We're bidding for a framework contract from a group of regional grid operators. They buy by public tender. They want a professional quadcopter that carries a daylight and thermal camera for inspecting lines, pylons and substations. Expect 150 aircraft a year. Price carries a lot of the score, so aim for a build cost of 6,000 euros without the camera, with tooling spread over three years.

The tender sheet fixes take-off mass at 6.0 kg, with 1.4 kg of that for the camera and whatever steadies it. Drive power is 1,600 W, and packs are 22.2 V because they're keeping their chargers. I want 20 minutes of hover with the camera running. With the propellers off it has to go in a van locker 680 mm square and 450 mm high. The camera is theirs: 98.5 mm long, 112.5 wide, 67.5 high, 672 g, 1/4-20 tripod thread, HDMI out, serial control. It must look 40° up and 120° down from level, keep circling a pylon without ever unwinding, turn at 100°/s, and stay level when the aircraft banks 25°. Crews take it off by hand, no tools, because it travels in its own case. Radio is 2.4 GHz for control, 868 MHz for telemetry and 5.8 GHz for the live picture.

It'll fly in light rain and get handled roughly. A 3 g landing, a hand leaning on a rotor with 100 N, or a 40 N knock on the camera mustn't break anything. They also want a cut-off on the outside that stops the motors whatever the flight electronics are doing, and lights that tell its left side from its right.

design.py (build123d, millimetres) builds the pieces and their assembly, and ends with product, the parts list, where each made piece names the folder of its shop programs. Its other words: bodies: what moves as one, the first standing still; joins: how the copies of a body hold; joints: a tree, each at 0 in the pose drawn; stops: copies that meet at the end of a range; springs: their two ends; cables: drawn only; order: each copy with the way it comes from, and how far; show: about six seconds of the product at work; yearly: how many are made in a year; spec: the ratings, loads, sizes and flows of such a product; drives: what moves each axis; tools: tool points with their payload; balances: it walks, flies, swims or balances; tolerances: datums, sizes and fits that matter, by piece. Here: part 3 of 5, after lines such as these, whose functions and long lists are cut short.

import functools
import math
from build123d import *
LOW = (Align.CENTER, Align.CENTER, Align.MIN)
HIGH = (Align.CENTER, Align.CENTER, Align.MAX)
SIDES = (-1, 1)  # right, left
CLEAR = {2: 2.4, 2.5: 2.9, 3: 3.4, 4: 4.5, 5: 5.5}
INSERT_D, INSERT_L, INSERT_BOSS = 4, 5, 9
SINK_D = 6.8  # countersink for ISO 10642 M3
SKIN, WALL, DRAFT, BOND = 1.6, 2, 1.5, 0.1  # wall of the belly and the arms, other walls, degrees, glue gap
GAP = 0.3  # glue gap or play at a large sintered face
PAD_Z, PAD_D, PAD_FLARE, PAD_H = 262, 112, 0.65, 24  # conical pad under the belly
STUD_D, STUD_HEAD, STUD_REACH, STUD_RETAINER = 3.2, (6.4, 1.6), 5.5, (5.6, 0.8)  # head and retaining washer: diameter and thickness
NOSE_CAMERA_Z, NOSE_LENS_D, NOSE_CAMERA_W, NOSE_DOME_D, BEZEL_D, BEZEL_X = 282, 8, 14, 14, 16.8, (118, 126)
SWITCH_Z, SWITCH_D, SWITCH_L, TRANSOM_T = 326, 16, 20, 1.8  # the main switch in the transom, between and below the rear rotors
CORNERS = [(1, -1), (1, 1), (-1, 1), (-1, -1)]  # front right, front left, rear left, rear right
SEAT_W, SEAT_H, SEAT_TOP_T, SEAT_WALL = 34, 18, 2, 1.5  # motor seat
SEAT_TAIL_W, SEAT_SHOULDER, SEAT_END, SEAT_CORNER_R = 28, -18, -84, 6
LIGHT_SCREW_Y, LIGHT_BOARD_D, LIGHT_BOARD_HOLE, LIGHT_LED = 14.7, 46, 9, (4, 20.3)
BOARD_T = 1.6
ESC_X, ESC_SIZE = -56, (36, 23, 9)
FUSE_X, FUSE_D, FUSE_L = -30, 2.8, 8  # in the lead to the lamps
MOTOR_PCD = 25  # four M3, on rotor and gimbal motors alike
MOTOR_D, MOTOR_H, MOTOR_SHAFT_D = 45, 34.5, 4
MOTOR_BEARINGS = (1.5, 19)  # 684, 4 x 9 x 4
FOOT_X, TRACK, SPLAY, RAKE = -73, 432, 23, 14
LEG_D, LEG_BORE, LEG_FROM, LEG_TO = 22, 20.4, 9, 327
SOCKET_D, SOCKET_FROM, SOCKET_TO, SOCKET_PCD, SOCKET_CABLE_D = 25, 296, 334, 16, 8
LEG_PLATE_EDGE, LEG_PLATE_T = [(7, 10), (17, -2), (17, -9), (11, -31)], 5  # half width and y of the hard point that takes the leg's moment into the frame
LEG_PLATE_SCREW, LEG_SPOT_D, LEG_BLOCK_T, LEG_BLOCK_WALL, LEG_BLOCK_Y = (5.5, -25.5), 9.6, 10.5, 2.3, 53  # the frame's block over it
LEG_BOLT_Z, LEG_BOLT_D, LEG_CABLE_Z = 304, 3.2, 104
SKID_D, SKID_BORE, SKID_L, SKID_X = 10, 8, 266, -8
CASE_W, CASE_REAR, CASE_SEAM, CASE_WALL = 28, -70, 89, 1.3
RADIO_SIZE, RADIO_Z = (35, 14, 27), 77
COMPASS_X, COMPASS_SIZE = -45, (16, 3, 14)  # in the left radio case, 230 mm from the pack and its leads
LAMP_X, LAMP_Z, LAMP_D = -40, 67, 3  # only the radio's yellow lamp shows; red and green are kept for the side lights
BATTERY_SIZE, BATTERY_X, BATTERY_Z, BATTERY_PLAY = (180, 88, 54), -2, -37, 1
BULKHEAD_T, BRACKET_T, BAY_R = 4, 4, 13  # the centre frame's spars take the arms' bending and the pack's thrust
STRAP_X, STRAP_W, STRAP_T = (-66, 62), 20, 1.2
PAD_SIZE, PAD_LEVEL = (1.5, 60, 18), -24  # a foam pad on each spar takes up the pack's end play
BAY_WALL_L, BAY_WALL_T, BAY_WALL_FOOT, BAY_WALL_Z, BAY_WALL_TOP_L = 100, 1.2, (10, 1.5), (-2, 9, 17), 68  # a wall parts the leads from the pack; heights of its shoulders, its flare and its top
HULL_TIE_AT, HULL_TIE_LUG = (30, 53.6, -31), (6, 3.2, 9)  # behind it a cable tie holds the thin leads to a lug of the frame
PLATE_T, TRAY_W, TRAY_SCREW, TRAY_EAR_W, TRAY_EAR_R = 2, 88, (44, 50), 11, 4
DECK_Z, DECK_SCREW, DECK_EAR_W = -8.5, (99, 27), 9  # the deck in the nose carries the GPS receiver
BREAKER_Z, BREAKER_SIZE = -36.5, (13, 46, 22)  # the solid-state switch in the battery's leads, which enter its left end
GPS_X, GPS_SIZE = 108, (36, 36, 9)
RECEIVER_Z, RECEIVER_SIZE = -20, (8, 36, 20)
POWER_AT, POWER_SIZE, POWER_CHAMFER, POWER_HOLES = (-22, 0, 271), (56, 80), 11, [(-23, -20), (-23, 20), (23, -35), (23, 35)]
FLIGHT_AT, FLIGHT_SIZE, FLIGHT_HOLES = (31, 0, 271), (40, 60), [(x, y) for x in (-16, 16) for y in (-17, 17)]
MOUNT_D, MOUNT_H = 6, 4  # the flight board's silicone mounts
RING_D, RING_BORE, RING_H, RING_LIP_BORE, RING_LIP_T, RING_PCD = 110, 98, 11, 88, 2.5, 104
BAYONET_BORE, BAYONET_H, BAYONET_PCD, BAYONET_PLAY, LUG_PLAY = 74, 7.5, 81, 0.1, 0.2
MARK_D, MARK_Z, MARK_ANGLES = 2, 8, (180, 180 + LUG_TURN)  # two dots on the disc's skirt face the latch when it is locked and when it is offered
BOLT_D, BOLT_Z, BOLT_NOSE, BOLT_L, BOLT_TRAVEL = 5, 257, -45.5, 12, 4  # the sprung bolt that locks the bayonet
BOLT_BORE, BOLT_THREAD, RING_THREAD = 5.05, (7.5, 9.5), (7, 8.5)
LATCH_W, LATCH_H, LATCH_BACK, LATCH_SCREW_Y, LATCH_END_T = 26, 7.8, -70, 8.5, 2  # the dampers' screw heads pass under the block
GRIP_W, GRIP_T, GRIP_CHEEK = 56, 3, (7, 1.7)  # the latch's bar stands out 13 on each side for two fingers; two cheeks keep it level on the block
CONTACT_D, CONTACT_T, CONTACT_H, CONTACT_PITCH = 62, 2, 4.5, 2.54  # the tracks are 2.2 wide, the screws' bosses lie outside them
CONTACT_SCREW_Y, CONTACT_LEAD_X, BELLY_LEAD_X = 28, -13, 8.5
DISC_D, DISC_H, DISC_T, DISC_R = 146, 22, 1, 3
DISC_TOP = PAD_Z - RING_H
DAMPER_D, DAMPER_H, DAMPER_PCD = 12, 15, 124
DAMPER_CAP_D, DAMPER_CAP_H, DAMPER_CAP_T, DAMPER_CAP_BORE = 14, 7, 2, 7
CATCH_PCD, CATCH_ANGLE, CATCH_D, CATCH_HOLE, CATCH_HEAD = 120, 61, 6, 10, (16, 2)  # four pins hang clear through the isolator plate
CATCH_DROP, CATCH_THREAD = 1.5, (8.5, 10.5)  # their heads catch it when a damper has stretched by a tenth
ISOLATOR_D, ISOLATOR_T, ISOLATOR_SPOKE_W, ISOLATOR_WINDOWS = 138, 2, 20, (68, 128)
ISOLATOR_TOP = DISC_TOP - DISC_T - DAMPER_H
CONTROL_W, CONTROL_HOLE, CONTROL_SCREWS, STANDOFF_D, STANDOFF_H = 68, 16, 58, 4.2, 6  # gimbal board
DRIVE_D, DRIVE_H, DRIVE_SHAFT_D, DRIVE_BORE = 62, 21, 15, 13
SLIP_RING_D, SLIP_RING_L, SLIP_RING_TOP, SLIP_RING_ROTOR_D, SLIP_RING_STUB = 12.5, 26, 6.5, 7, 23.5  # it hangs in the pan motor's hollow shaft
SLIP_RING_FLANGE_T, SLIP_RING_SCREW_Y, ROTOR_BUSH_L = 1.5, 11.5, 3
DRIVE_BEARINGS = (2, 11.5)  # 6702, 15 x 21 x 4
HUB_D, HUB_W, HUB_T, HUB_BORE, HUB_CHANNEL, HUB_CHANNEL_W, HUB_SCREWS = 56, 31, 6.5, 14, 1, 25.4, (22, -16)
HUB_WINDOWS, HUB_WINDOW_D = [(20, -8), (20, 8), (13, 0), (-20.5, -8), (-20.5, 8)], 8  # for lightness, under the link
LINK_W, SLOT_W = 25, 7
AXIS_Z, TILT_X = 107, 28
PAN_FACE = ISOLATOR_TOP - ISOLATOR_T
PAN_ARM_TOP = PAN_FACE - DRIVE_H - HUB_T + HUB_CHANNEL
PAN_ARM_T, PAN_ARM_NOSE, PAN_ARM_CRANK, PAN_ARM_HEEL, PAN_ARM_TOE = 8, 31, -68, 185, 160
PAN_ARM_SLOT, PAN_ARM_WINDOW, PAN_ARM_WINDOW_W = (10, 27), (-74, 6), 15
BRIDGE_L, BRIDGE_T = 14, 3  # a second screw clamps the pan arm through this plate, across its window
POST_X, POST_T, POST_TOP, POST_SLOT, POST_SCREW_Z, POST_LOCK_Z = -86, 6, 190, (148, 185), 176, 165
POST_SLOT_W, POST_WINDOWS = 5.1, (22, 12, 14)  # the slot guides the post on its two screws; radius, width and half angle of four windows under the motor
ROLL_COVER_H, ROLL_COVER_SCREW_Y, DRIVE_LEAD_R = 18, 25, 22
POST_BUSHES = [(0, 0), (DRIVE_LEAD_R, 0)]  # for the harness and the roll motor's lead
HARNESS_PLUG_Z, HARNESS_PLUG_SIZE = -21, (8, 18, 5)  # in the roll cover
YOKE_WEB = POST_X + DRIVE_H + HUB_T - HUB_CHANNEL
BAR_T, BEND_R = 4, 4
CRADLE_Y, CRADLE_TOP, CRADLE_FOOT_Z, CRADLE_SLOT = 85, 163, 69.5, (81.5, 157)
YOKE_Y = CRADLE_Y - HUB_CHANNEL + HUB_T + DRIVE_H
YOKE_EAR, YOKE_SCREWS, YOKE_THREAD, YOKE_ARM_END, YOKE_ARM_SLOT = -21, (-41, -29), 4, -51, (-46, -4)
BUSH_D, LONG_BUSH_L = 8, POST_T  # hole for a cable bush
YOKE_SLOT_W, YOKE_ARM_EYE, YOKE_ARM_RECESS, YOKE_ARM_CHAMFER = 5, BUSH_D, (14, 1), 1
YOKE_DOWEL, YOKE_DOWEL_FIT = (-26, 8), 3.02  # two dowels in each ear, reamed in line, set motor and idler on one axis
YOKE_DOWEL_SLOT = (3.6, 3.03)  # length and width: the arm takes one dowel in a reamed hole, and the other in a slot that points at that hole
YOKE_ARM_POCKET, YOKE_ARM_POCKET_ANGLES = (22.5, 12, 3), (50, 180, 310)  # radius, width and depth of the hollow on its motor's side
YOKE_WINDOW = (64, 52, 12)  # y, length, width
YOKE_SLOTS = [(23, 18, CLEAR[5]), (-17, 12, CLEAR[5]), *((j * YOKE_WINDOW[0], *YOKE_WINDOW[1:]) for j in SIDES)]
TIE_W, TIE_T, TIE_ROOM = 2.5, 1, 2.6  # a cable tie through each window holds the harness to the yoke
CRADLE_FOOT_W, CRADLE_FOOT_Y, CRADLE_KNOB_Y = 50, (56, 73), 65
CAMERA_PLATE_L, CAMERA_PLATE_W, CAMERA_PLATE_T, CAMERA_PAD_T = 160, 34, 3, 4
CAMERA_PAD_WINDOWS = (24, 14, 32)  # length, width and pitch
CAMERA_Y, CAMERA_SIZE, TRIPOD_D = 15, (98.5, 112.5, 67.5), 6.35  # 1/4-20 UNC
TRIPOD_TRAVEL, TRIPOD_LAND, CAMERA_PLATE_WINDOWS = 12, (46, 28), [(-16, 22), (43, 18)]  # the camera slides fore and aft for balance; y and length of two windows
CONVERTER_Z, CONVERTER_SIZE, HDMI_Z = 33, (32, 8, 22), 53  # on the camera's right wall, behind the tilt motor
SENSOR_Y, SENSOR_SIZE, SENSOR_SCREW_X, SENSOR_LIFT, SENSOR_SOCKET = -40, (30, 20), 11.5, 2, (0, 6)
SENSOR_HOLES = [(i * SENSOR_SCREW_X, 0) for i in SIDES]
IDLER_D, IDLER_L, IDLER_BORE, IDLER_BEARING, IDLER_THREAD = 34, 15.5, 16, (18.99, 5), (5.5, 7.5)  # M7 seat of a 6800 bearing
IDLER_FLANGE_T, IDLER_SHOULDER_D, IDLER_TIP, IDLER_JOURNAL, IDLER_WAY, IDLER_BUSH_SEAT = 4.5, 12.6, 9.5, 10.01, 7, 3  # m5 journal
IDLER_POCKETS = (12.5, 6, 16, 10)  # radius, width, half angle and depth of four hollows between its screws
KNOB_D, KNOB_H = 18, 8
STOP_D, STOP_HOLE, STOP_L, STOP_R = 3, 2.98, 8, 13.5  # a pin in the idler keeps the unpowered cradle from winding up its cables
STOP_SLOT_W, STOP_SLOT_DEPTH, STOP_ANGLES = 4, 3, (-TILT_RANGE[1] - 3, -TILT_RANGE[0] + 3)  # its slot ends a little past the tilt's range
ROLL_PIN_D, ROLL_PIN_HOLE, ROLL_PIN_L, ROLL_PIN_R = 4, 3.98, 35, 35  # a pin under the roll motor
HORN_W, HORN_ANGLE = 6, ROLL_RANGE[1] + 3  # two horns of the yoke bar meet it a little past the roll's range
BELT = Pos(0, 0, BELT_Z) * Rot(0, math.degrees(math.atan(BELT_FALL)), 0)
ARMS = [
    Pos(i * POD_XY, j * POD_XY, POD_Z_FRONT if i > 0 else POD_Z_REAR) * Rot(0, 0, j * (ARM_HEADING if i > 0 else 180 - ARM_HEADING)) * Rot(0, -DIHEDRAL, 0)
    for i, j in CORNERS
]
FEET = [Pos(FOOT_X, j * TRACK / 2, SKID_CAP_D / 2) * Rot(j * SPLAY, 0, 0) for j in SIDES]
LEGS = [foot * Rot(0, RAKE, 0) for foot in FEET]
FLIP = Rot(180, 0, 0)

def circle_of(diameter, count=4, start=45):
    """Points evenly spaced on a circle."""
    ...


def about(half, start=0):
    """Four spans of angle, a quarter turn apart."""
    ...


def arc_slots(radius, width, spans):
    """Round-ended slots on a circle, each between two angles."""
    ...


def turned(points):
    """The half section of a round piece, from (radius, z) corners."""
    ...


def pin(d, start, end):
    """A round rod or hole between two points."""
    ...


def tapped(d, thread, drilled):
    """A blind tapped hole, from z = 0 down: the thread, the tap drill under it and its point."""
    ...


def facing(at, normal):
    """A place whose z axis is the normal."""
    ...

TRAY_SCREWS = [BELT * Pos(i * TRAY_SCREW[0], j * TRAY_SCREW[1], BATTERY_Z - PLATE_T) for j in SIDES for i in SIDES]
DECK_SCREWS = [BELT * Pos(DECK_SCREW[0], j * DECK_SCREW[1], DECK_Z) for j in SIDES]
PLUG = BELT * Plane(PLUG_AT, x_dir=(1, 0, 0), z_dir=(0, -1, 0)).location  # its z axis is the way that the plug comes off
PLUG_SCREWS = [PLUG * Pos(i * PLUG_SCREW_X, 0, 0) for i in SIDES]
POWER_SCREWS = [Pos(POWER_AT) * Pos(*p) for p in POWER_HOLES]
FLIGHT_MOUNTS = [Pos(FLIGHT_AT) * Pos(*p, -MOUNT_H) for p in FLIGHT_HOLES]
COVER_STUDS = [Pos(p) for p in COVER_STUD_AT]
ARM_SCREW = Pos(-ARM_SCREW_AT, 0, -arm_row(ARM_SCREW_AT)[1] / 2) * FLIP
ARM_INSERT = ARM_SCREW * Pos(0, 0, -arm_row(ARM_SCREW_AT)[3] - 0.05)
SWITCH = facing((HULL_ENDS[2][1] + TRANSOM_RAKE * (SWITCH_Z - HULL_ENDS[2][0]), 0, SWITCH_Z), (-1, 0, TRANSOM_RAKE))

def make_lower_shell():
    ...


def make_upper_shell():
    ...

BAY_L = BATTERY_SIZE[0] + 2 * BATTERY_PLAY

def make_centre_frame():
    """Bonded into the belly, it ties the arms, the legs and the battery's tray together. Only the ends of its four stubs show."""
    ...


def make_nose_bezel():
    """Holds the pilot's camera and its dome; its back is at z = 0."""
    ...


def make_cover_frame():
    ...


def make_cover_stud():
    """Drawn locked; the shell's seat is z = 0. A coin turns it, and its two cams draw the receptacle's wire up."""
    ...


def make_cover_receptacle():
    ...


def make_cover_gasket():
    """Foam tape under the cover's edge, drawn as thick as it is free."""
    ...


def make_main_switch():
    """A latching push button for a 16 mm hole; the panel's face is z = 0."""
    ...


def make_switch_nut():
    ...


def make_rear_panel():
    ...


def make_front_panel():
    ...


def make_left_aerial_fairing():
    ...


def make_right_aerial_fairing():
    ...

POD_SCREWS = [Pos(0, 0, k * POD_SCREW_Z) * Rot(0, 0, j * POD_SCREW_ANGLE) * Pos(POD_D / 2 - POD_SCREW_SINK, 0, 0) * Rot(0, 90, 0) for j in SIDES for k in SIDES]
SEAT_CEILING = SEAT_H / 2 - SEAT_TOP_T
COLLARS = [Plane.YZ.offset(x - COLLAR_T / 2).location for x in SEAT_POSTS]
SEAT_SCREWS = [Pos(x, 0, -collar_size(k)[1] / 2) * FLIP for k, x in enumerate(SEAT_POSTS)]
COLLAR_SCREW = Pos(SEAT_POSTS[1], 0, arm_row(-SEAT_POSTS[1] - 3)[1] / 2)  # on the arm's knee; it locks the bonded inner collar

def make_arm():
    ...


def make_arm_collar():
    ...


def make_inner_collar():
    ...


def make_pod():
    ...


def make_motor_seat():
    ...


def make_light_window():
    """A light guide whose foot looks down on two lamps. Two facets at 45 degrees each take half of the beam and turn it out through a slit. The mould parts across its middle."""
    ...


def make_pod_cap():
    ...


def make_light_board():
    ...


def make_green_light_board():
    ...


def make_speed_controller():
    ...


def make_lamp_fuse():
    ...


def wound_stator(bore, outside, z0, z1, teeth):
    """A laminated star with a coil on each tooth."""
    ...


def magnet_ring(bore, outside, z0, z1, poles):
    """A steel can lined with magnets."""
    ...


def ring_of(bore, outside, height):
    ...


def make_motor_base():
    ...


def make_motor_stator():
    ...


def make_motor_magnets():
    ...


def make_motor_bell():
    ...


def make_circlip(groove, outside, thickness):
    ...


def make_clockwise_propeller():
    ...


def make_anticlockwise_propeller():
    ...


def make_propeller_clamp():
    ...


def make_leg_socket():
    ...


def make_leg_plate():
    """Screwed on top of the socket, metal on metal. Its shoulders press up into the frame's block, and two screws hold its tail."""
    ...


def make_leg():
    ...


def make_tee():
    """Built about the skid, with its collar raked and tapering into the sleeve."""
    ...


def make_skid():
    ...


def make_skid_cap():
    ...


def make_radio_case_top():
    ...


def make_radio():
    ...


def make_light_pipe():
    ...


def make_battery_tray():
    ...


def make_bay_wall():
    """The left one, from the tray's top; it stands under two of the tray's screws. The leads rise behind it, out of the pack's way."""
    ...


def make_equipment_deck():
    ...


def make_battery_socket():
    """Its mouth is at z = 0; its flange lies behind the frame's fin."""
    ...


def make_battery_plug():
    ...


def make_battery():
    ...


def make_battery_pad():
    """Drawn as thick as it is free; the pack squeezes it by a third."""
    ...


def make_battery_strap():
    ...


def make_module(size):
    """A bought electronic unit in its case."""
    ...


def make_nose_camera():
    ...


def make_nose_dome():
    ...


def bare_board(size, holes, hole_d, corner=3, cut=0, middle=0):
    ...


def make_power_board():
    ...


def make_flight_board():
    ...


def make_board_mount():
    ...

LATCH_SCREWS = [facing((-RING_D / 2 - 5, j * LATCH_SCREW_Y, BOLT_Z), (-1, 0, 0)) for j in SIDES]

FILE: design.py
def make_latch_block():
    with BuildPart() as block:
        with Locations((LATCH_BACK, 0, BOLT_Z + 4)):
            Box(-RING_BORE / 2 + 1 - LATCH_BACK, LATCH_W, LATCH_H, align=(Align.MIN, Align.CENTER, Align.MAX))
        fillet(block.edges().filter_by(Axis.Z).group_by(Axis.X)[0], 1)
        add(pin(RING_D, (0, 0, DISC_TOP), (0, 0, PAD_Z)), mode=Mode.SUBTRACT)
        add(pin(BOLT_D + 0.4, (-RING_BORE / 2, 0, BOLT_Z), (BOLT_NOSE - BOLT_L - BOLT_TRAVEL, 0, BOLT_Z)), mode=Mode.SUBTRACT)
        add(pin(4.5, (-RING_BORE / 2, 0, BOLT_Z), (LATCH_BACK + LATCH_END_T, 0, BOLT_Z)), mode=Mode.SUBTRACT)
        add(pin(CLEAR[3], (-RING_BORE / 2, 0, BOLT_Z), (LATCH_BACK, 0, BOLT_Z)), mode=Mode.SUBTRACT)
        for place in LATCH_SCREWS:
            add([place * pin(CLEAR[2.5], (0, 0, 0), (0, 0, -10)), place * pin(5.2, (0, 0, 0), (0, 0, 20))], mode=Mode.SUBTRACT)
    return block.part


def make_latch_grip():
    """A bar across the back of the block, bonded on the head of the pull screw. Its tips turn forward, so that fingers don't slip off."""
    with BuildPart() as grip:
        with BuildSketch(Plane.XY.offset(BOLT_Z + 4)) as outline:
            with Locations((LATCH_BACK, 0)):
                Rectangle(GRIP_T + 1, GRIP_W, align=(Align.MAX, Align.CENTER))
                with GridLocations(1, GRIP_W - GRIP_T, 1, 2):
                    Rectangle(GRIP_T, GRIP_T, align=(Align.MIN, Align.CENTER))
            fillet(outline.vertices(), 1)
            with Locations([(LATCH_BACK, j * (LATCH_W / 2 + GAP + GRIP_CHEEK[1] / 2)) for j in SIDES]):
                Rectangle(*GRIP_CHEEK, align=(Align.MIN, Align.CENTER))
        extrude(amount=-LATCH_H)
        add(pin(5.7, (LATCH_BACK - 1, 0, BOLT_Z), (LATCH_BACK - 6, 0, BOLT_Z)), mode=Mode.SUBTRACT)
        add(pin(CLEAR[3], (LATCH_BACK, 0, BOLT_Z), (LATCH_BACK - 1, 0, BOLT_Z)), mode=Mode.SUBTRACT)
        add([place * pin(5.2, (0, 0, 0), (0, 0, 20)) for place in LATCH_SCREWS], mode=Mode.SUBTRACT)
    return grip.part


def make_latch_bolt():
    """Its tail is at z = 0 and its nose toward -z."""
    r = BOLT_D / 2
    with BuildPart() as bolt:
        revolve(turned([(0, -BOLT_L), (r - 0.6, -BOLT_L), (r, 0.6 - BOLT_L), (r, 0), (0, 0)]), Axis.Z)
        add(tapped(3, *BOLT_THREAD), mode=Mode.SUBTRACT)
    return bolt.part


LATCH_SPRING = dict(wire=0.4, outer=4.2, active_coils=7, free_length=14, fitted_length=BOLT_NOSE - BOLT_L - LATCH_BACK - LATCH_END_T)


def make_latch_spring():
    return ring_of(LATCH_SPRING["outer"] - 2 * LATCH_SPRING["wire"], LATCH_SPRING["outer"], LATCH_SPRING["fitted_length"])


def make_contact_half(pins):
    """One half of the payload's turning connector, from its mounting face up. The half with the rings has a spigot for the disc's centre."""
    with BuildPart() as half:
        Cylinder(CONTACT_D / 2, CONTACT_T, align=LOW)
        with GridLocations(1, 2 * CONTACT_SCREW_Y, 1, 2):
            Cylinder(2.8, CONTACT_H, align=LOW)
            Cylinder(1.25, CONTACT_H, align=LOW, mode=Mode.SUBTRACT)
        for k in range(pins):
            with Locations((CONTACT_PITCH * k * (-1) ** k, 0, CONTACT_T)):
                Cylinder(0.75, RING_H - 2 * CONTACT_T, align=LOW)
        if not pins:
            Cylinder(DISC_CENTRE_HOLE / 2 - 0.05, DISC_T, align=HIGH)
    return half.part


CATCHES = circle_of(CATCH_PCD, start=CATCH_ANGLE)
DISC_HOLES = [(*p, CLEAR[3]) for p in circle_of(DAMPER_PCD) + circle_of(BAYONET_PCD) + [(x, -y) for x, y in CATCHES]] + [(0, j * CONTACT_SCREW_Y, CLEAR[2.5]) for j in SIDES] + [(CONTACT_LEAD_X, 0, BUSH_D)]
MARKS = [Rot(0, 0, a) * facing((DISC_D / 2, 0, MARK_Z), (-1, 0, 0)) for a in MARK_ANGLES]
DISC_CENTRE_HOLE = 10


def make_disc():
    """A spun cup, drawn from its closed face at z = 0 toward its rim."""
    with BuildPart() as disc:
        Cylinder(DISC_D / 2, DISC_H, align=LOW)
        fillet(disc.edges().sort_by(Axis.Z)[0], DISC_R + DISC_T)
        offset(amount=-DISC_T, openings=disc.faces().sort_by(Axis.Z)[-1])
        for x, y, d in DISC_HOLES + [(0, 0, DISC_CENTRE_HOLE)]:
            with Locations((x, y)):
                Cylinder(d / 2, DISC_T, align=LOW, mode=Mode.SUBTRACT)
        add([place * pin(MARK_D, (0, 0, -1), (0, 0, 3)) for place in MARKS], mode=Mode.SUBTRACT)
    return disc.part


CONTROL_HOLES = [(i * CONTROL_SCREWS / 2, j * CONTROL_SCREWS / 2) for i in SIDES for j in SIDES]


def isolator_outline():
    with BuildSketch() as windows:
        Circle(ISOLATOR_WINDOWS[1] / 2)
        Circle(ISOLATOR_WINDOWS[0] / 2, mode=Mode.SUBTRACT)
        for angle in (45, 135):
            Rectangle(ISOLATOR_D, ISOLATOR_SPOKE_W, rotation=angle, mode=Mode.SUBTRACT)
        with Locations(CATCHES):
            Circle(CATCH_HOLE, mode=Mode.SUBTRACT)
        fillet(windows.vertices(), 2.5)
    with BuildSketch() as outline:
        Circle(ISOLATOR_D / 2)
        add(windows.sketch, mode=Mode.SUBTRACT)
        with Locations(circle_of(DAMPER_PCD) + circle_of(MOTOR_PCD)):
            Circle(CLEAR[3] / 2, mode=Mode.SUBTRACT)
        with Locations(CATCHES):
            Circle(CATCH_HOLE / 2, mode=Mode.SUBTRACT)
        with Locations((DRIVE_LEAD_R, 0)):
            Circle(BUSH_D / 2, mode=Mode.SUBTRACT)
        Circle(SLIP_RING_D / 2 + BOND, mode=Mode.SUBTRACT)
    return outline.sketch


def make_isolator_plate():
    with BuildPart() as plate:
        extrude(isolator_outline(), ISOLATOR_T)
        with Locations(CONTROL_HOLES):
            Hole(STANDOFF_D / 2)
        with GridLocations(1, 2 * SLIP_RING_SCREW_Y, 1, 2):
            Hole(1)
    return plate.part


CATCH_L = DAMPER_H + ISOLATOR_T + CATCH_DROP


def make_catch_pin():
    """Hangs from the disc at z = 0."""
    r, head, foot = CATCH_D / 2, CATCH_HEAD[0] / 2, -CATCH_L - CATCH_HEAD[1]
    with BuildPart() as catch:
        revolve(turned([(0, foot), (head, foot), (head, -CATCH_L), (r, -CATCH_L), (r, -0.3), (r - 0.3, 0), (0, 0)]), Axis.Z)
        add(tapped(3, *CATCH_THREAD), mode=Mode.SUBTRACT)
    return catch.part


def make_cable_bush(length):
    """Its flange rests on z = 0."""
    r = BUSH_D / 2 + 0.1
    with BuildPart() as bush:
        revolve(turned([(r - 1, -length), (r, -length), (r, 0), (r + 1, 0), (r + 1, 0.8), (r - 0.6, 0.8), (r - 1, 0.4)]), Axis.Z)
    return bush.part


def make_damper():
    with BuildPart() as damper:
        r = DAMPER_D / 2
        revolve(turned([(1.5, 0), (r, 0), (r, 2), (r - 1.5, 5), (r - 1.5, DAMPER_H - 5), (r, DAMPER_H - 2), (r, DAMPER_H), (1.5, DAMPER_H), (1.5, DAMPER_H - 5.5), (0, DAMPER_H - 5.5), (0, 5.5), (1.5, 5.5)]), Axis.Z)
    return damper.part


def make_damper_cap():
    r, hole = DAMPER_CAP_D / 2, CLEAR[3] / 2
    with BuildPart() as cap:
        revolve(turned([(hole, 0), (r, 0), (r, DAMPER_CAP_H - 1), (r - 1, DAMPER_CAP_H), (DAMPER_CAP_BORE / 2, DAMPER_CAP_H), (DAMPER_CAP_BORE / 2, DAMPER_CAP_T), (hole, DAMPER_CAP_T)]), Axis.Z)
    return cap.part


def make_gimbal_board():
    return bare_board((CONTROL_W, CONTROL_W), CONTROL_HOLES, 3.2, middle=CONTROL_HOLE)


def make_slip_ring_case():
    """Its flange lies on z = 0, between the pan motor's screws."""
    with BuildPart() as case:
        with BuildSketch():
            Circle(SLIP_RING_D / 2 + 1.5)
            SlotOverall(2 * SLIP_RING_SCREW_Y + 7, 7, rotation=90)
            with GridLocations(1, 2 * SLIP_RING_SCREW_Y, 1, 2):
                Circle(CLEAR[2] / 2, mode=Mode.SUBTRACT)
        extrude(amount=SLIP_RING_FLANGE_T)
        with Locations((0, 0, SLIP_RING_TOP - SLIP_RING_L)):
            Cylinder(SLIP_RING_D / 2, SLIP_RING_L, align=LOW)
            Cylinder(SLIP_RING_ROTOR_D / 2 + 0.1, SLIP_RING_L - 2, align=LOW, mode=Mode.SUBTRACT)
    return case.part


def make_slip_ring_rotor():
    with BuildPart() as rotor:
        with Locations((0, 0, -SLIP_RING_STUB)):
            Cylinder(SLIP_RING_ROTOR_D / 2, SLIP_RING_STUB + SLIP_RING_TOP - 2.1, align=LOW)
    return rotor.part


# ---------------------------------------------------------------- gimbal


def make_drive_base():
    with BuildPart() as base:
        r, (a, b) = DRIVE_D / 2, DRIVE_BEARINGS
        revolve(turned([(10.5, 0), (r - 0.5, 0), (r, 0.5), (r, 4.5), (r - 2, 4.5), (r - 2, 2), (16, 2), (16, 5), (12.5, 5), (12.5, b + 4), (10.5, b + 4), (10.5, b), (9.5, b), (9.5, a + 4), (10.5, a + 4)]), Axis.Z)
        with Locations(circle_of(MOTOR_PCD)):
            Cylinder(1.5, 4.8, align=LOW, mode=Mode.SUBTRACT)
        with Locations((DRIVE_LEAD_R - 2.5, 0)):  # the leads leave here
            Box(15, 5, 3, align=(Align.MIN, Align.CENTER, Align.MIN), mode=Mode.SUBTRACT)
    return base.part


def make_drive_stator():
    return wound_stator(25, 54, 7, 14, 24)


def make_drive_encoder():
    return ring_of(33, 56, 1.2)


def make_drive_magnets():
    return magnet_ring(54.6, DRIVE_D - 3, 6, 15, 22)

def make_drive_bell():
    r, shaft, bore, clip = DRIVE_D / 2, DRIVE_SHAFT_D / 2, DRIVE_BORE / 2, DRIVE_BEARINGS[0]
    with BuildPart() as bell:
        bands = [p for z in (7, 14.5) for p in ((r, z), (r - 0.3, z + 0.3), (r, z + 0.6))]
        outside = [(r - 1.5, 5), (r, 5), *bands, (r, DRIVE_H - 4), (r - 3, DRIVE_H - 1), (17, DRIVE_H - 1), (17, DRIVE_H), (bore, DRIVE_H)]
        inside = [(bore, 0.3), (shaft, 0.3), (shaft, clip - 1.05), (shaft - 0.35, clip - 1.05), (shaft - 0.35, clip), (shaft, clip), (shaft, 15.5), (shaft + 1, 15.5), (shaft + 1, 16.2), (16, 16.2), (16, 18), (r - 3.5, 18), (r - 1.5, 16)]
        revolve(turned(outside + inside), Axis.Z)
        with Locations([(*p, 16) for p in circle_of(MOTOR_PCD)]):
            Cylinder(1.5, 5, align=LOW, mode=Mode.SUBTRACT)
    return bell.part


HUB_FLOOR = HUB_T - HUB_CHANNEL


def hub_outline():
    with BuildSketch() as outline:
        Circle(HUB_D / 2)
        Rectangle(HUB_D + 2, HUB_W, mode=Mode.INTERSECT)
    return outline.sketch


def make_hub():
    """Sits on a motor's bell at z = 0; a link slides along X in its channel."""
    with BuildPart() as hub:
        extrude(hub_outline(), HUB_T)
        with Locations((0, 0, HUB_FLOOR)):
            Box(HUB_D, HUB_CHANNEL_W, HUB_CHANNEL, align=LOW, mode=Mode.SUBTRACT)
        Hole(HUB_BORE / 2)
        with Locations([(*p, HUB_FLOOR) for p in circle_of(MOTOR_PCD)]):
            CounterSinkHole(CLEAR[3] / 2, SINK_D / 2, counter_sink_angle=90)
        with Locations([(x, 0) for x in HUB_SCREWS]):
            Hole(2.5)
        with Locations(HUB_WINDOWS):
            Hole(HUB_WINDOW_D / 2)
    return hub.part


def pan_arm_profile():
    """Seen from the side, in X and Z."""
    under, toe = PAN_ARM_TOP - PAN_ARM_T, POST_X + PAN_ARM_T
    with BuildSketch() as profile:
        Polygon((PAN_ARM_NOSE, under), (PAN_ARM_NOSE, PAN_ARM_TOP), (PAN_ARM_CRANK, PAN_ARM_TOP), (POST_X, PAN_ARM_HEEL), (POST_X, PAN_ARM_TOE), (toe - 3, PAN_ARM_TOE), (toe, PAN_ARM_TOE + 6), (toe, PAN_ARM_HEEL - 3), (PAN_ARM_CRANK + 4, under), align=None)
        fillet([v for v in profile.vertices() if (v.X, v.Y) in ((toe, PAN_ARM_HEEL - 3), (PAN_ARM_CRANK + 4, under))], 6)
    return profile.sketch


def pan_arm_openings():
    with BuildSketch() as openings:
        with Locations((sum(PAN_ARM_SLOT) / 2, 0)):
            SlotOverall(PAN_ARM_SLOT[1] - PAN_ARM_SLOT[0], SLOT_W)
        with Locations((sum(PAN_ARM_WINDOW) / 2, 0)):
            RectangleRounded(PAN_ARM_WINDOW[1] - PAN_ARM_WINDOW[0], PAN_ARM_WINDOW_W, 4.5)
    return openings.sketch


def make_pan_arm():
    with BuildPart() as arm:
        extrude(Plane.XZ * pan_arm_profile(), LINK_W / 2, both=True)
        extrude(Pos(0, 0, PAN_ARM_TOP) * pan_arm_openings(), -30, mode=Mode.SUBTRACT)
        add([pin(5, (POST_X, 0, z), (POST_X + PAN_ARM_T, 0, z)) for z in (POST_SCREW_Z, POST_LOCK_Z)], mode=Mode.SUBTRACT)
    return arm.part


def bridge_outline():
    with BuildSketch() as outline:
        RectangleRounded(BRIDGE_L, LINK_W, 3)
        Circle(CLEAR[5] / 2, mode=Mode.SUBTRACT)
    return outline.sketch


def make_pan_bridge():
    with BuildPart() as bridge:
        extrude(bridge_outline(), BRIDGE_T)
    return bridge.part


def paddle(reach):
    """A disc of the motor's size with a strip that reaches along X."""
    with BuildSketch() as outline:
        Circle(DRIVE_D / 2)
        Rectangle(reach, LINK_W, align=(Align.MIN, Align.CENTER))
        fillet(outline.vertices().group_by(Axis.X)[-1], 3)
        fillet([v for v in outline.vertices() if abs(math.hypot(v.X, v.Y) - DRIVE_D / 2) < 0.01 and abs(abs(v.Y) - LINK_W / 2) < 0.01], 5)
    return outline.sketch


def post_outline():
    """The paddle, with a lug below it for the stop pin."""
    with BuildSketch() as outline:
        add(paddle(POST_TOP - AXIS_Z))
        SlotCenterPoint((-DRIVE_D / 2, 0), (-ROLL_PIN_R, 0), 3 * ROLL_PIN_D)
        fillet([v for v in outline.vertices() if -DRIVE_D / 2 < v.X < 0 and abs(abs(v.Y) - 1.5 * ROLL_PIN_D) < 0.01], 5)
    return outline.sketch


def make_roll_post():
    """The motor sits on z = 0; X points up the post."""
    with BuildPart() as post:
        extrude(post_outline(), -POST_T)
        with BuildSketch():
            with Locations((sum(POST_SLOT) / 2 - AXIS_Z, 0)):
                SlotOverall(POST_SLOT[1] - POST_SLOT[0], POST_SLOT_W)
            with Locations(POST_BUSHES):
                Circle(BUSH_D / 2)
            with Locations(circle_of(MOTOR_PCD)):
                Circle(CLEAR[3] / 2)
            with GridLocations(1, 2 * ROLL_COVER_SCREW_Y, 1, 2):
                Circle(1.5)
            add(arc_slots(*POST_WINDOWS[:2], about(POST_WINDOWS[2], 45)))
            with Locations((-ROLL_PIN_R, 0)):
                Circle(ROLL_PIN_HOLE / 2)
        extrude(amount=-POST_T, mode=Mode.SUBTRACT)
    return post.part


def make_roll_cover():
    """Its rim is at z = 0; it hides the harness's loop behind the roll motor."""
    with BuildPart() as cover:
        with BuildSketch():
            RegularPolygon(DRIVE_D / 2, 12, rotation=15)
        extrude(amount=-ROLL_COVER_H)
        chamfer(cover.faces().sort_by(Axis.Z)[0].edges(), 2)
        Cylinder(DRIVE_D / 2 - 3, ROLL_COVER_H - 1.6, align=HIGH, mode=Mode.SUBTRACT)
        for j in SIDES:
            y = j * ROLL_COVER_SCREW_Y
            add(pin(8.6, (0, y, 0), (0, y, 1.6 - ROLL_COVER_H)))
            add([pin(CLEAR[3], (0, y, 0), (0, y, -3)), pin(6.2, (0, y, -3), (0, y, -ROLL_COVER_H))], mode=Mode.SUBTRACT)
        with Locations((DRIVE_D / 2 - 3, 0)):
            Box(12, 16, 7, align=HIGH, mode=Mode.SUBTRACT)
    return cover.part


def yoke_slots():
    with BuildSketch() as slots:
        for y, length, width in YOKE_SLOTS:
            with Locations((y, 0)):
                SlotOverall(length, width)
        Circle(BUSH_D / 2)
    return slots.sketch


def yoke_horns():
    x, y = ROLL_PIN_R * math.sin(math.radians(HORN_ANGLE)) + ROLL_PIN_D / 2, -ROLL_PIN_R * math.cos(math.radians(HORN_ANGLE))
    root = HUB_D / 2 + 1
    with BuildSketch() as horns:
        Polygon((x, y + 3), (x, y - 3), (x + HORN_W, y - 3), (root + HORN_W + 1, -LINK_W / 2), (root, -LINK_W / 2), align=None)
        fillet(horns.vertices().group_by(Axis.Y)[0], 1)
        mirror(about=Plane.YZ)
    return horns.sketch


TIE_LAND = (LINK_W - YOKE_WINDOW[2]) / 2


def make_cable_tie():
    """Round a land that stands on z = 0, and the cables that lie on it."""
    depth = BAR_T + TIE_ROOM
    with BuildPart() as tie:
        with BuildSketch(Plane.YZ), Locations((0, depth / 2)):
            RectangleRounded(TIE_LAND + 2 * TIE_T, depth + 2 * TIE_T, TIE_T)
            Rectangle(TIE_LAND, depth, mode=Mode.SUBTRACT)
        extrude(amount=TIE_W / 2, both=True)
    return tie.part


def make_yoke_bar():
    """A bent U; the back of its web is z = 0, X runs across the aircraft."""
    depth = YOKE_EAR - YOKE_WEB
    with BuildPart() as bar:
        with BuildSketch(Plane.XZ) as section:
            Rectangle(2 * YOKE_Y, depth, align=(Align.CENTER, Align.MIN))
            fillet(section.vertices().group_by(Axis.Y)[0], BEND_R + BAR_T)
            with Locations((0, BAR_T + depth)):
                RectangleRounded(2 * (YOKE_Y - BAR_T), 2 * depth, BEND_R, mode=Mode.SUBTRACT)
        extrude(amount=LINK_W / 2, both=True)
        extrude(yoke_horns(), BAR_T, dir=(0, 0, 1))
        extrude(yoke_slots(), BAR_T, mode=Mode.SUBTRACT)
        x, y = YOKE_DOWEL
        add([pin(STOP_HOLE, (-YOKE_Y, j * y, x - YOKE_WEB), (YOKE_Y, j * y, x - YOKE_WEB)) for j in SIDES], mode=Mode.SUBTRACT)
        add([pin(YOKE_THREAD, (-YOKE_Y, 0, x - YOKE_WEB), (YOKE_Y, 0, x - YOKE_WEB)) for x in YOKE_SCREWS], mode=Mode.SUBTRACT)
    return bar.part


def dowel_slot():
    with BuildSketch() as slot:
        with Locations((TILT_X - YOKE_DOWEL[0], YOKE_DOWEL[1])):
            SlotOverall(*YOKE_DOWEL_SLOT, rotation=90)
    return slot.sketch


def make_yoke_arm():
    """The motor sits on z = 0; X points aft."""
    with BuildPart() as arm:
        extrude(paddle(TILT_X - YOKE_ARM_END), -BAR_T)
        chamfer(arm.faces().sort_by(Axis.Z)[0].edges(), YOKE_ARM_CHAMFER)
        with BuildSketch():
            with Locations((TILT_X - sum(YOKE_ARM_SLOT) / 2, 0)):
                SlotOverall(YOKE_ARM_SLOT[1] - YOKE_ARM_SLOT[0], YOKE_SLOT_W)
            Circle(YOKE_ARM_EYE / 2)
            with Locations((TILT_X - YOKE_DOWEL[0], -YOKE_DOWEL[1])):
                Circle(YOKE_DOWEL_FIT / 2)
            add(dowel_slot())
        extrude(amount=-BAR_T, mode=Mode.SUBTRACT)
        radius, width, depth = YOKE_ARM_POCKET
        with BuildSketch():
            SlotArc(Edge.make_circle(radius, start_angle=YOKE_ARM_POCKET_ANGLES[0], end_angle=YOKE_ARM_POCKET_ANGLES[-1]), width)
        extrude(amount=-depth, dir=(0, 0, 1), mode=Mode.SUBTRACT)
        with Locations([Pos(*p, -BAR_T) * FLIP for p in circle_of(MOTOR_PCD)]):  # the cones of the heads centre the motor or the idler
            CounterSinkHole(CLEAR[3] / 2, SINK_D / 2, counter_sink_angle=90)
        with Locations((0, 0, -BAR_T)):
            Cylinder(YOKE_ARM_RECESS[0] / 2, YOKE_ARM_RECESS[1], align=LOW, mode=Mode.SUBTRACT)
    return arm.part


def make_eye_plug():
    """Closes the tilt motor's shaft; its head lies on z = 0, in the yoke arm's recess."""
    r, head = YOKE_ARM_EYE / 2 + 0.1, YOKE_ARM_RECESS[0] / 2 - 1
    with BuildPart() as plug:
        revolve(turned([(0, -2.5), (r - 0.5, -2.5), (r, -2), (r, 0), (head, 0), (head, 0.8), (head - 0.6, 1.4), (1.5, 1.4), (1.5, 0.6), (0, 0.6)]), Axis.Z)
    return plug.part


def make_idler_housing():
    """Sits on the yoke arm at z = 0."""
    r, bore, seat, shoulder = IDLER_D / 2, IDLER_BORE / 2, IDLER_BEARING[0] / 2, IDLER_L - IDLER_BEARING[1]
    with BuildPart() as housing:
        revolve(turned([(bore, 0), (r - 0.5, 0), (r, 0.5), (r, IDLER_L - 0.5), (r - 0.5, IDLER_L), (seat + 0.4, IDLER_L), (seat, IDLER_L - 0.4), (seat, shoulder), (bore, shoulder)]), Axis.Z)
        add([Pos(p) * FLIP * tapped(3, *IDLER_THREAD) for p in circle_of(MOTOR_PCD)], mode=Mode.SUBTRACT)
        extrude(arc_slots(*IDLER_POCKETS[:2], about(IDLER_POCKETS[2])), IDLER_POCKETS[3], dir=(0, 0, 1), mode=Mode.SUBTRACT)
        with BuildSketch(Plane.XY.offset(IDLER_L)):
            SlotArc(Edge.make_circle(STOP_R, start_angle=STOP_ANGLES[0], end_angle=STOP_ANGLES[1]), STOP_SLOT_W)
        extrude(amount=-STOP_SLOT_DEPTH, dir=(0, 0, 1), mode=Mode.SUBTRACT)
    return housing.part


def make_idler_spindle():
    r, shaft, bore, shoulder, flange = IDLER_D / 2, IDLER_JOURNAL / 2, IDLER_WAY / 2, IDLER_SHOULDER_D / 2, DRIVE_H - IDLER_FLANGE_T
    with BuildPart() as spindle:
        revolve(turned([(bore, IDLER_TIP), (shaft - 0.4, IDLER_TIP), (shaft, IDLER_TIP + 0.4), (shaft, IDLER_L), (shoulder, IDLER_L), (shoulder, flange), (r, flange), (r, DRIVE_H), (bore, DRIVE_H)]), Axis.Z)
        add(pin(BUSH_D, (0, 0, DRIVE_H), (0, 0, DRIVE_H - IDLER_BUSH_SEAT)), mode=Mode.SUBTRACT)
        with Locations([(*p, flange) for p in circle_of(MOTOR_PCD)]):
            Cylinder(1.5, IDLER_FLANGE_T, align=LOW, mode=Mode.SUBTRACT)
        with Locations((STOP_R, 0, flange)):
            Cylinder(STOP_HOLE / 2, IDLER_FLANGE_T, align=LOW, mode=Mode.SUBTRACT)
    return spindle.part


GUIDE_X = CAMERA_PLATE_W / 2 + 2.2
CRADLE_FOOT_HOLES = [(0, 4), (-GUIDE_X, 4), (GUIDE_X, 4)]  # x, thread


def make_cradle_bar():
    """A bent L; the outside of its upright is y = 0, the underside of its foot z = 0."""
    near, far, height = CRADLE_Y - CRADLE_FOOT_Y[1], CRADLE_Y - CRADLE_FOOT_Y[0], CRADLE_TOP - CRADLE_FOOT_Z
    with BuildPart() as bar:
        with BuildSketch(Plane.YZ) as section:
            Rectangle(far, height, align=Align.MIN)
            fillet(section.vertices().sort_by_distance((0, 0))[0], BEND_R + BAR_T)
            with Locations((BAR_T, BAR_T)):
                RectangleRounded(2 * far, 2 * height, BEND_R, align=Align.MIN, mode=Mode.SUBTRACT)
        extrude(amount=LINK_W / 2, both=True)
        fillet(bar.edges().filter_by(Axis.Y).group_by(Axis.Z)[-1], 3)
        with BuildSketch():
            with Locations((0, (near + far) / 2)):
                RectangleRounded(CRADLE_FOOT_W, far - near, 3)
        extrude(amount=BAR_T)
        with BuildSketch(Plane.XZ):
            with Locations((0, sum(CRADLE_SLOT) / 2 - CRADLE_FOOT_Z)):
                SlotOverall(CRADLE_SLOT[1] - CRADLE_SLOT[0], SLOT_W, rotation=90)
        extrude(amount=-BAR_T, mode=Mode.SUBTRACT)
        for x, d in CRADLE_FOOT_HOLES:
            with Locations((x, CRADLE_Y - CRADLE_KNOB_Y)):
                Cylinder(d / 2, BAR_T, align=LOW, mode=Mode.SUBTRACT)
    return bar.part


def camera_plate_outline():
    with BuildSketch() as outline:
        RectangleRounded(CAMERA_PLATE_W, CAMERA_PLATE_L, 3)
        with Locations((0, CAMERA_Y)):
            RectangleRounded(*TRIPOD_LAND, 3)
        for y, length in CAMERA_PLATE_WINDOWS:
            with Locations((0, y)):
                RectangleRounded(CAMERA_PLATE_W - 16, length, 4, mode=Mode.SUBTRACT)
        with GridLocations(1, 2 * CRADLE_KNOB_Y, 1, 2):
            SlotOverall(16, CLEAR[4], rotation=90, mode=Mode.SUBTRACT)
        with Locations((0, CAMERA_Y)):
            SlotCenterToCenter(2 * TRIPOD_TRAVEL, TRIPOD_D + 0.35, mode=Mode.SUBTRACT)
    return outline.sketch


def make_camera_plate():
    with BuildPart() as plate:
        extrude(camera_plate_outline(), CAMERA_PLATE_T)
        with Locations([(i * SENSOR_SCREW_X, SENSOR_Y) for i in SIDES]):
            Hole(1)
    return plate.part


def camera_pad_outline():
    with BuildSketch() as outline:
        RectangleRounded(CAMERA_PLATE_W, 56, 4)
        Circle(3.5, mode=Mode.SUBTRACT)
        with GridLocations(1, CAMERA_PAD_WINDOWS[2], 1, 2):
            RectangleRounded(*CAMERA_PAD_WINDOWS[:2], 3, mode=Mode.SUBTRACT)
    return outline.sketch


def make_camera_pad():
    with BuildPart() as pad:
        extrude(camera_pad_outline(), CAMERA_PAD_T)
    return pad.part


def make_sensor_board():
    return bare_board(SENSOR_SIZE, SENSOR_HOLES, 2.2, corner=2)


CAMERA_REAR, CAMERA_FRONT, LENS_Y, LENS_Z = -45, 36, 27, 29.5
CAMERA_SOCKET = (CAMERA_REAR + 15, -CAMERA_SIZE[1] / 2 - 3, CAMERA_SIZE[2] - 7.5)  # round connector: supply and serial control


def make_camera():
    """Daylight and thermal camera; its tripod thread is at the origin."""
    length, width, height = CAMERA_SIZE
    with BuildPart() as camera:
        with Locations((CAMERA_REAR, 0, 5)):
            Box(CAMERA_FRONT - CAMERA_REAR, width, 55, align=(Align.MIN, Align.CENTER, Align.MIN))
            Box(34, width, 58, align=(Align.MIN, Align.CENTER, Align.MIN))
        fillet(camera.edges().filter_by(Axis.X), 3)
        Box(40, 60, 5, align=LOW)
        add(Pos(CAMERA_SOCKET) * pin(15, (0, 0, 0), (0, 29, 0)))
        add(Pos(CAMERA_SOCKET) * pin(10, (0, 0, 0), (0, 1.5, 0)), mode=Mode.SUBTRACT)
        with Locations((0, -width / 2, HDMI_Z)):  # micro HDMI socket, type D
            Box(6.5, 2, 2.9, mode=Mode.SUBTRACT)
        for y, d, nose in ((-LENS_Y, 26, CAMERA_REAR + length), (LENS_Y, 22, CAMERA_FRONT + 10)):
            add([Solid.make_cone(d / 2 + 9, d / 2 + 2, 6, Plane((CAMERA_FRONT, y, LENS_Z), z_dir=(1, 0, 0))), pin(d, (CAMERA_FRONT, y, LENS_Z), (nose, y, LENS_Z))])
            add(pin(d - 5, (nose - 2, y, LENS_Z), (nose, y, LENS_Z)), mode=Mode.SUBTRACT)
        with Locations([(CAMERA_REAR + 7 + 5 * k, j * width / 2, 26) for k in range(5) for j in SIDES]):  # cooling ribs
            Box(2, 2, 26, mode=Mode.SUBTRACT)
        Cylinder(TRIPOD_D / 2, 6.5, align=LOW, mode=Mode.SUBTRACT)
    return camera.part


# ---------------------------------------------------------------- standard parts

HEADS = {  # head diameter, head height, key
    "ISO4762": {2: (3.8, 2, 1.5), 2.5: (4.5, 2.5, 2), 3: (5.5, 3, 2.5), 4: (7, 4, 3)},
    "ISO7380": {2.5: (4.7, 1.4, 1.5), 3: (5.7, 1.65, 2), 4: (7.6, 2.2, 2.5), 5: (9.5, 2.75, 3)},
    "ISO10642": {3: (6.72, 1.86, 2)},
    "TAPPING": {2.2: (4.2, 1.8, 1.5)},
}


@functools.cache
def make_screw(standard, d, length):
    head, height, key = HEADS[standard][d]
    r, top = head / 2, 0 if standard == "ISO10642" else height
    tip = [(0, -length), (0.2, -length), (d / 2, 0.8 * d - length)] if standard == "TAPPING" else [(0, -length), (0.38 * d, -length), (d / 2, 0.12 * d - length)]
    crown = {
        "ISO4762": [(d / 2, 0), (r, 0), (r, 0.9 * height), (r - 0.1 * height, height)],
        "ISO10642": [(d / 2, -height), (r, 0)],
    }.get(standard, [(d / 2, 0), (r, 0), (r, 0.15 * height), (0.9 * r, 0.4 * height), (0.68 * r, 0.78 * height), (0.45 * r, height)])
    with BuildPart() as screw:
        revolve(turned(tip + crown + [(0, top)]), Axis.Z)
        with BuildSketch(Plane.XY.offset(top)):
            RegularPolygon(key / 2, 6, major_radius=False)
        extrude(amount=-0.55 * height, mode=Mode.SUBTRACT)
    return screw.part


@functools.cache
def make_thumb_screw(d, length):
    with BuildPart() as screw:
        revolve(turned([(0, -length), (d / 2 - 0.5, -length), (d / 2, 0.5 - length), (d / 2, 0), (5.5, 0), (5.5, KNOB_H - 4), (KNOB_D / 2, KNOB_H - 4), (KNOB_D / 2, KNOB_H - 0.5), (KNOB_D / 2 - 0.5, KNOB_H), (0, KNOB_H)]), Axis.Z)
        with PolarLocations(KNOB_D / 2 + 0.6, 10):
            Cylinder(1.5, KNOB_H, align=LOW, mode=Mode.SUBTRACT)
    return screw.part


def make_tripod_screw():
    with BuildPart() as screw:
        Cylinder(6.5, 3, align=LOW)
        Cylinder(TRIPOD_D / 2, 12, align=HIGH)
        with Locations((0, 0, 3)):
            Box(13, 1.5, 1.5, align=HIGH, mode=Mode.SUBTRACT)
    return screw.part


def make_lock_nut():
    with BuildPart() as nut:
        with BuildSketch():
            RegularPolygon(2.75, 6, major_radius=False)
        extrude(amount=2.4)
        Cylinder(2.6, 4, align=LOW)
        Hole(1.5)
    return nut.part


def make_insert(d, length):
    with BuildPart() as insert:
        Cylinder((d + 1) / 2, length, align=HIGH)
        Hole(d / 2)
    return insert.part


def make_dowel(d, length):
    with BuildPart() as dowel:
        Cylinder(d / 2, length, align=LOW)
        chamfer(dowel.edges().filter_by(GeomType.CIRCLE), 0.1 * d)
    return dowel.part


# ---------------------------------------------------------------- places

MOTORS = [arm * Pos(0, 0, SEAT_H / 2) for arm in ARMS]
PROPELLERS = [motor * Pos(0, 0, MOTOR_H) for motor in MOTORS]
LIGHT_BOARDS = [arm * Pos(0, 0, -SEAT_H / 2 - BOARD_T) for arm in ARMS]
SKIDS = [foot * Pos(SKID_X - FOOT_X, 0, 0) * Rot(0, 90, 0) for foot in FEET]
PAN = Pos(0, 0, PAN_FACE) * FLIP
ROLL = Plane((POST_X, 0, AXIS_Z), x_dir=(0, 0, 1), z_dir=(1, 0, 0)).location
TILT, IDLER = (Plane((TILT_X, j * YOKE_Y, AXIS_Z), x_dir=(-1, 0, 0), z_dir=(0, -j, 0)).location for j in SIDES)
DRIVES = [PAN, ROLL, TILT]
YOKE = Plane((YOKE_WEB, 0, AXIS_Z), x_dir=(0, 1, 0), z_dir=(1, 0, 0)).location
HUBS = [PAN * Pos(0, 0, DRIVE_H), YOKE * Pos(0, 0, -HUB_FLOOR)] + [Plane((TILT_X, j * (CRADLE_Y + HUB_FLOOR), AXIS_Z), x_dir=(0, 0, 1), z_dir=(0, -j, 0)).location for j in SIDES]
CRADLES = [Pos(TILT_X, j * CRADLE_Y, CRADLE_FOOT_Z) * Rot(0, 0, 90 + 90 * j) for j in SIDES]
CAMERA = Pos(TILT_X, CAMERA_Y, CRADLE_FOOT_Z + CAMERA_PAD_T)
SENSOR = Pos(TILT_X, SENSOR_Y, CRADLE_FOOT_Z + SENSOR_LIFT)
CONTROL = Pos(0, 0, PAN_FACE + STANDOFF_H)
EYES = [place * Pos(0, 0, YOKE_ARM_RECESS[1] - BAR_T) * FLIP for place in (TILT, IDLER)]
BUSHES = [Pos(DRIVE_LEAD_R, 0, ISOLATOR_TOP), EYES[1], *(leg * facing((-LEG_D / 2, 0, LEG_CABLE_Z), (-1, 0, 0)) for leg in LEGS), IDLER * Pos(0, 0, DRIVE_H)]
LEG_PLATES = [leg * Rot(0, 0, 90 - 90 * j) * Pos(0, 0, SOCKET_TO) for leg, j in zip(LEGS, SIDES)]
LEG_BLOCK_SCREWS = [place * Pos(i * LEG_PLATE_SCREW[0], LEG_PLATE_SCREW[1], LEG_PLATE_T + LEG_BLOCK_T) for place in LEG_PLATES for i in SIDES]
BRIDGE = HUBS[0] * Pos(HUB_SCREWS[1], 0, HUB_FLOOR + PAN_ARM_T)
HARNESS_PLUG = ROLL * Pos(HARNESS_PLUG_Z, 0, -POST_T - HARNESS_PLUG_SIZE[2] / 2)
CONVERTER = CAMERA * Pos(0, -(CAMERA_SIZE[1] + CONVERTER_SIZE[1]) / 2, CONVERTER_Z)
COMPASS = LEGS[1] * Pos(COMPASS_X, CASE_WALL + (COMPASS_SIZE[1] - CASE_W) / 2, RADIO_Z)
BREAKER = BELT * Pos(BATTERY_X - BAY_L / 2 - BULKHEAD_T - BREAKER_SIZE[0] / 2, 0, BREAKER_Z)
FUSE = Pos(FUSE_X, SEAT_TAIL_W / 2 - SEAT_WALL - FUSE_D / 2, -1)
LONG_BUSHES = [YOKE * Pos(0, 0, BAR_T), *(ROLL * Pos(*p, -POST_T) * FLIP for p in POST_BUSHES), *(place * Pos(0, 0, LEG_PLATE_T) for place in LEG_PLATES)]
BOLT = facing((BOLT_NOSE - BOLT_L, 0, BOLT_Z), (-1, 0, 0))
RECEIVER = BELT * Pos(BATTERY_X + BAY_L / 2 + BULKHEAD_T + RECEIVER_SIZE[0] / 2, 0, RECEIVER_Z)
GPS = BELT * Pos(GPS_X, 0, DECK_Z + PLATE_T + GPS_SIZE[2] / 2)
HULL_TIES = [BELT * Plane((HULL_TIE_AT[0], j * HULL_TIE_AT[1], HULL_TIE_AT[2]), x_dir=(0, 0, 1), z_dir=(0, -j, 0)).location for j in SIDES]
NOSE_CAMERA = facing((BEZEL_X[0], 0, NOSE_CAMERA_Z), (1, 0, 0))


def bolt_circle(places, z, flip=False):
    return [place * Pos(*p, z) * (FLIP if flip else Location()) for place in places for p in circle_of(MOTOR_PCD)]


if __name__ == "__main__":
    button, cap, sunk = (functools.partial(make_screw, standard) for standard in ("ISO7380", "ISO4762", "ISO10642"))
    arm, pod, seat, window, pod_cap, light_board, controller = make_arm(), make_pod(), make_motor_seat(), make_light_window(), make_pod_cap(), make_light_board(), make_speed_controller()
    motor_base, motor_stator, motor_magnets, motor_bell, clamp = make_motor_base(), make_motor_stator(), make_motor_magnets(), make_motor_bell(), make_propeller_clamp()
    small_outer, small_inner, small_clip = ring_of(5.7, 9, 4), ring_of(4, 5.6, 4), make_circlip(3.2, 7, 0.6)
    large_outer, large_inner, large_clip = ring_of(18, 21, 4), ring_of(15, 17.9, 4), make_circlip(14.3, 19, 1)
    drive_base, drive_stator, drive_encoder, drive_magnets, drive_bell = make_drive_base(), make_drive_stator(), make_drive_encoder(), make_drive_magnets(), make_drive_bell()
    socket, leg, tee, skid, skid_cap, case_top = make_leg_socket(), make_leg(), make_tee(), make_skid(), make_skid_cap(), make_radio_case_top()
    radio, pipe, strap, mount = make_radio(), make_light_pipe(), make_battery_strap(), make_board_mount()
    damper, damper_cap, hub, yoke_arm, cradle_bar = make_damper(), make_damper_cap(), make_hub(), make_yoke_arm(), make_cradle_bar()
    insert, small_insert, nut, washer, standoff, spacer = make_insert(3, INSERT_L), make_insert(2.5, 4), make_lock_nut(), ring_of(5.3, 10, 1), ring_of(3, STANDOFF_D, STANDOFF_H), ring_of(2.2, 4, SENSOR_LIFT)
    right_propeller, left_propeller = make_clockwise_propeller(), make_anticlockwise_propeller()
    arm_collar, inner_collar, fuse, leg_plate, catch_pin = make_arm_collar(), make_inner_collar(), make_lamp_fuse(), make_leg_plate(), make_catch_pin()
    green_light_board, bay_wall, tie, stud, receptacle = make_green_light_board(), make_bay_wall(), make_cable_tie(), make_cover_stud(), make_cover_receptacle()
    lamps = [place * facing((LAMP_X, j * CASE_W / 2, LAMP_Z), (0, j, 0)) for place, j in zip(LEGS, SIDES)]

    assembly = Compound(children=[
        Location() * make_lower_shell(),  # Lower shell
        Location() * make_upper_shell(),  # Upper shell
        Location() * make_cover_frame(),  # Cover frame
        Location() * make_cover_gasket(),  # Cover gasket
        Location() * make_front_panel(),  # Front panel
        Location() * make_rear_panel(),  # Rear panel
        Location() * make_centre_frame(),  # Centre frame
        Location() * make_right_aerial_fairing(),  # Right aerial fairing
        Location() * make_left_aerial_fairing(),  # Left aerial fairing
        NOSE_CAMERA * make_nose_bezel(),  # Nose bezel
        *[place * insert for place in TRAY_SCREWS + DECK_SCREWS + POWER_SCREWS + [arm_place * ARM_INSERT for arm_place in ARMS]],  # Insert
        *[place * small_insert for place in FLIGHT_MOUNTS],  # Small insert
        *[place * receptacle for place in COVER_STUDS],  # Cover receptacle
        *[place * stud for place in COVER_STUDS],  # Cover stud
        *[place * Pos(0, 0, BOND) * ring_of(STUD_D - 0.2, *STUD_RETAINER) for place in COVER_STUDS],  # Stud retainer
        BELT * Pos(0, 0, BATTERY_Z - PLATE_T) * make_battery_tray(),  # Battery tray
        BELT * Pos(0, 0, DECK_Z) * make_equipment_deck(),  # Equipment deck
        *[BELT * Rot(0, 0, 90 - 90 * j) * bay_wall for j in SIDES],  # Bay wall
        *[place * Pos(0, 0, PLATE_T + BAY_WALL_FOOT[1]) * ring_of(3.2, 7, 0.5) for place in TRAY_SCREWS],  # Tray washer
        *[place * Pos(0, 0, PLATE_T + BAY_WALL_FOOT[1] + 0.5) * button(3, 8) for place in TRAY_SCREWS],  # Tray screw
        *[place * Pos(0, 0, PLATE_T) * button(3, 6) for place in DECK_SCREWS],  # Plate screw
        PLUG * make_battery_socket(),  # Battery socket
        *[place * button(3, 8) for place in PLUG_SCREWS],  # Battery socket screw
        BELT * make_battery(),  # Battery
        PLUG * make_battery_plug(),  # Battery plug
        *[BELT * Pos(BATTERY_X, 0, PAD_LEVEL) * Rot(0, 0, a) * Pos(BAY_L / 2, 0, 0) * make_battery_pad() for a in (0, 180)],  # Battery pad
        *[BELT * Pos(x, 0, 0) * strap for x in STRAP_X],  # Battery strap
        BREAKER * make_module(BREAKER_SIZE),  # Power switch

        SWITCH * make_main_switch(),  # Main button
        SWITCH * Pos(0, 0, -TRANSOM_T) * make_switch_nut(),  # Main button nut
        Pos(POWER_AT) * make_power_board(),  # Power board
        *[place * Pos(0, 0, BOARD_T) * button(3, 6) for place in POWER_SCREWS],  # Power board screw
        *[place * mount for place in FLIGHT_MOUNTS],  # Board mount
        Pos(FLIGHT_AT) * make_flight_board(),  # Flight board
        *[place * Pos(0, 0, MOUNT_H + BOARD_T) * button(2.5, 4) for place in FLIGHT_MOUNTS],  # Flight board screw
        GPS * make_module(GPS_SIZE),  # GPS receiver
        COMPASS * make_module(COMPASS_SIZE),  # Compass
        RECEIVER * make_module(RECEIVER_SIZE),  # Control receiver
        NOSE_CAMERA * make_nose_camera(),  # Pilot camera
        NOSE_CAMERA * Pos(0, 0, 6) * make_nose_dome(),  # Nose dome
        *[place * arm for place in ARMS],  # Arm
        *[place * ARM_SCREW * button(3, 6) for place in ARMS],  # Arm screw
        *[place * COLLARS[0] * arm_collar for place in ARMS],  # Arm collar
        *[place * COLLARS[1] * inner_collar for place in ARMS],  # Inner collar
        *[place * COLLAR_SCREW * button(3, 6) for place in ARMS],  # Collar screw
        *[place * pod for place in ARMS],  # Pod
        *[place * Rot(0, 0, a) * window for place, (i, j) in zip(ARMS, CORNERS) if j < 0 for a in (0, 180)],  # Green light window
        *[place * Rot(0, 0, a) * window for place, (i, j) in zip(ARMS, CORNERS) if j > 0 for a in (0, 180)],  # Red light window
        *[place * seat for place in ARMS],  # Motor seat
        *[place * Pos(ESC_X, 0, SEAT_CEILING) * controller for place in ARMS],  # Speed controller
        *[place * FUSE * fuse for place in ARMS],  # Lamp fuse
        *[place * spot * button(2.5, 6) for place in ARMS for spot in POD_SCREWS],  # Pod screw
        *[place * spot * cap(3, 16) for place in ARMS for spot in SEAT_SCREWS],  # Seat screw
        *[place * green_light_board for place, (i, j) in zip(LIGHT_BOARDS, CORNERS) if j < 0],  # Green light board
        *[place * light_board for place, (i, j) in zip(LIGHT_BOARDS, CORNERS) if j > 0],  # Red light board
        *[place * pod_cap for place in ARMS],  # Pod cap
        *[place * Pos(0, j * LIGHT_SCREW_Y, -WALL) * FLIP * cap(2.5, 10) for place in LIGHT_BOARDS for j in SIDES],  # Pod cap screw
        *[place * motor_base for place in MOTORS],  # Motor base
        *[place * motor_stator for place in MOTORS],  # Motor stator
        *[place * Pos(0, 0, z) * small_outer for place in MOTORS for z in MOTOR_BEARINGS],  # Motor bearing outer ring
        *[place * Pos(0, 0, z) * small_inner for place in MOTORS for z in MOTOR_BEARINGS],  # Motor bearing inner ring
        *[place * motor_bell for place in MOTORS],  # Motor bell
        *[place * motor_magnets for place in MOTORS],  # Motor magnet ring
        *[place * Pos(0, 0, MOTOR_BEARINGS[0] - 0.6) * small_clip for place in MOTORS],  # Motor circlip
        *[place * button(3, 6) for place in bolt_circle(MOTORS, -SEAT_TOP_T, flip=True)],  # Motor screw
        *[place * left_propeller for place in PROPELLERS[0::2]],  # Anticlockwise propeller
        *[place * right_propeller for place in PROPELLERS[1::2]],  # Clockwise propeller
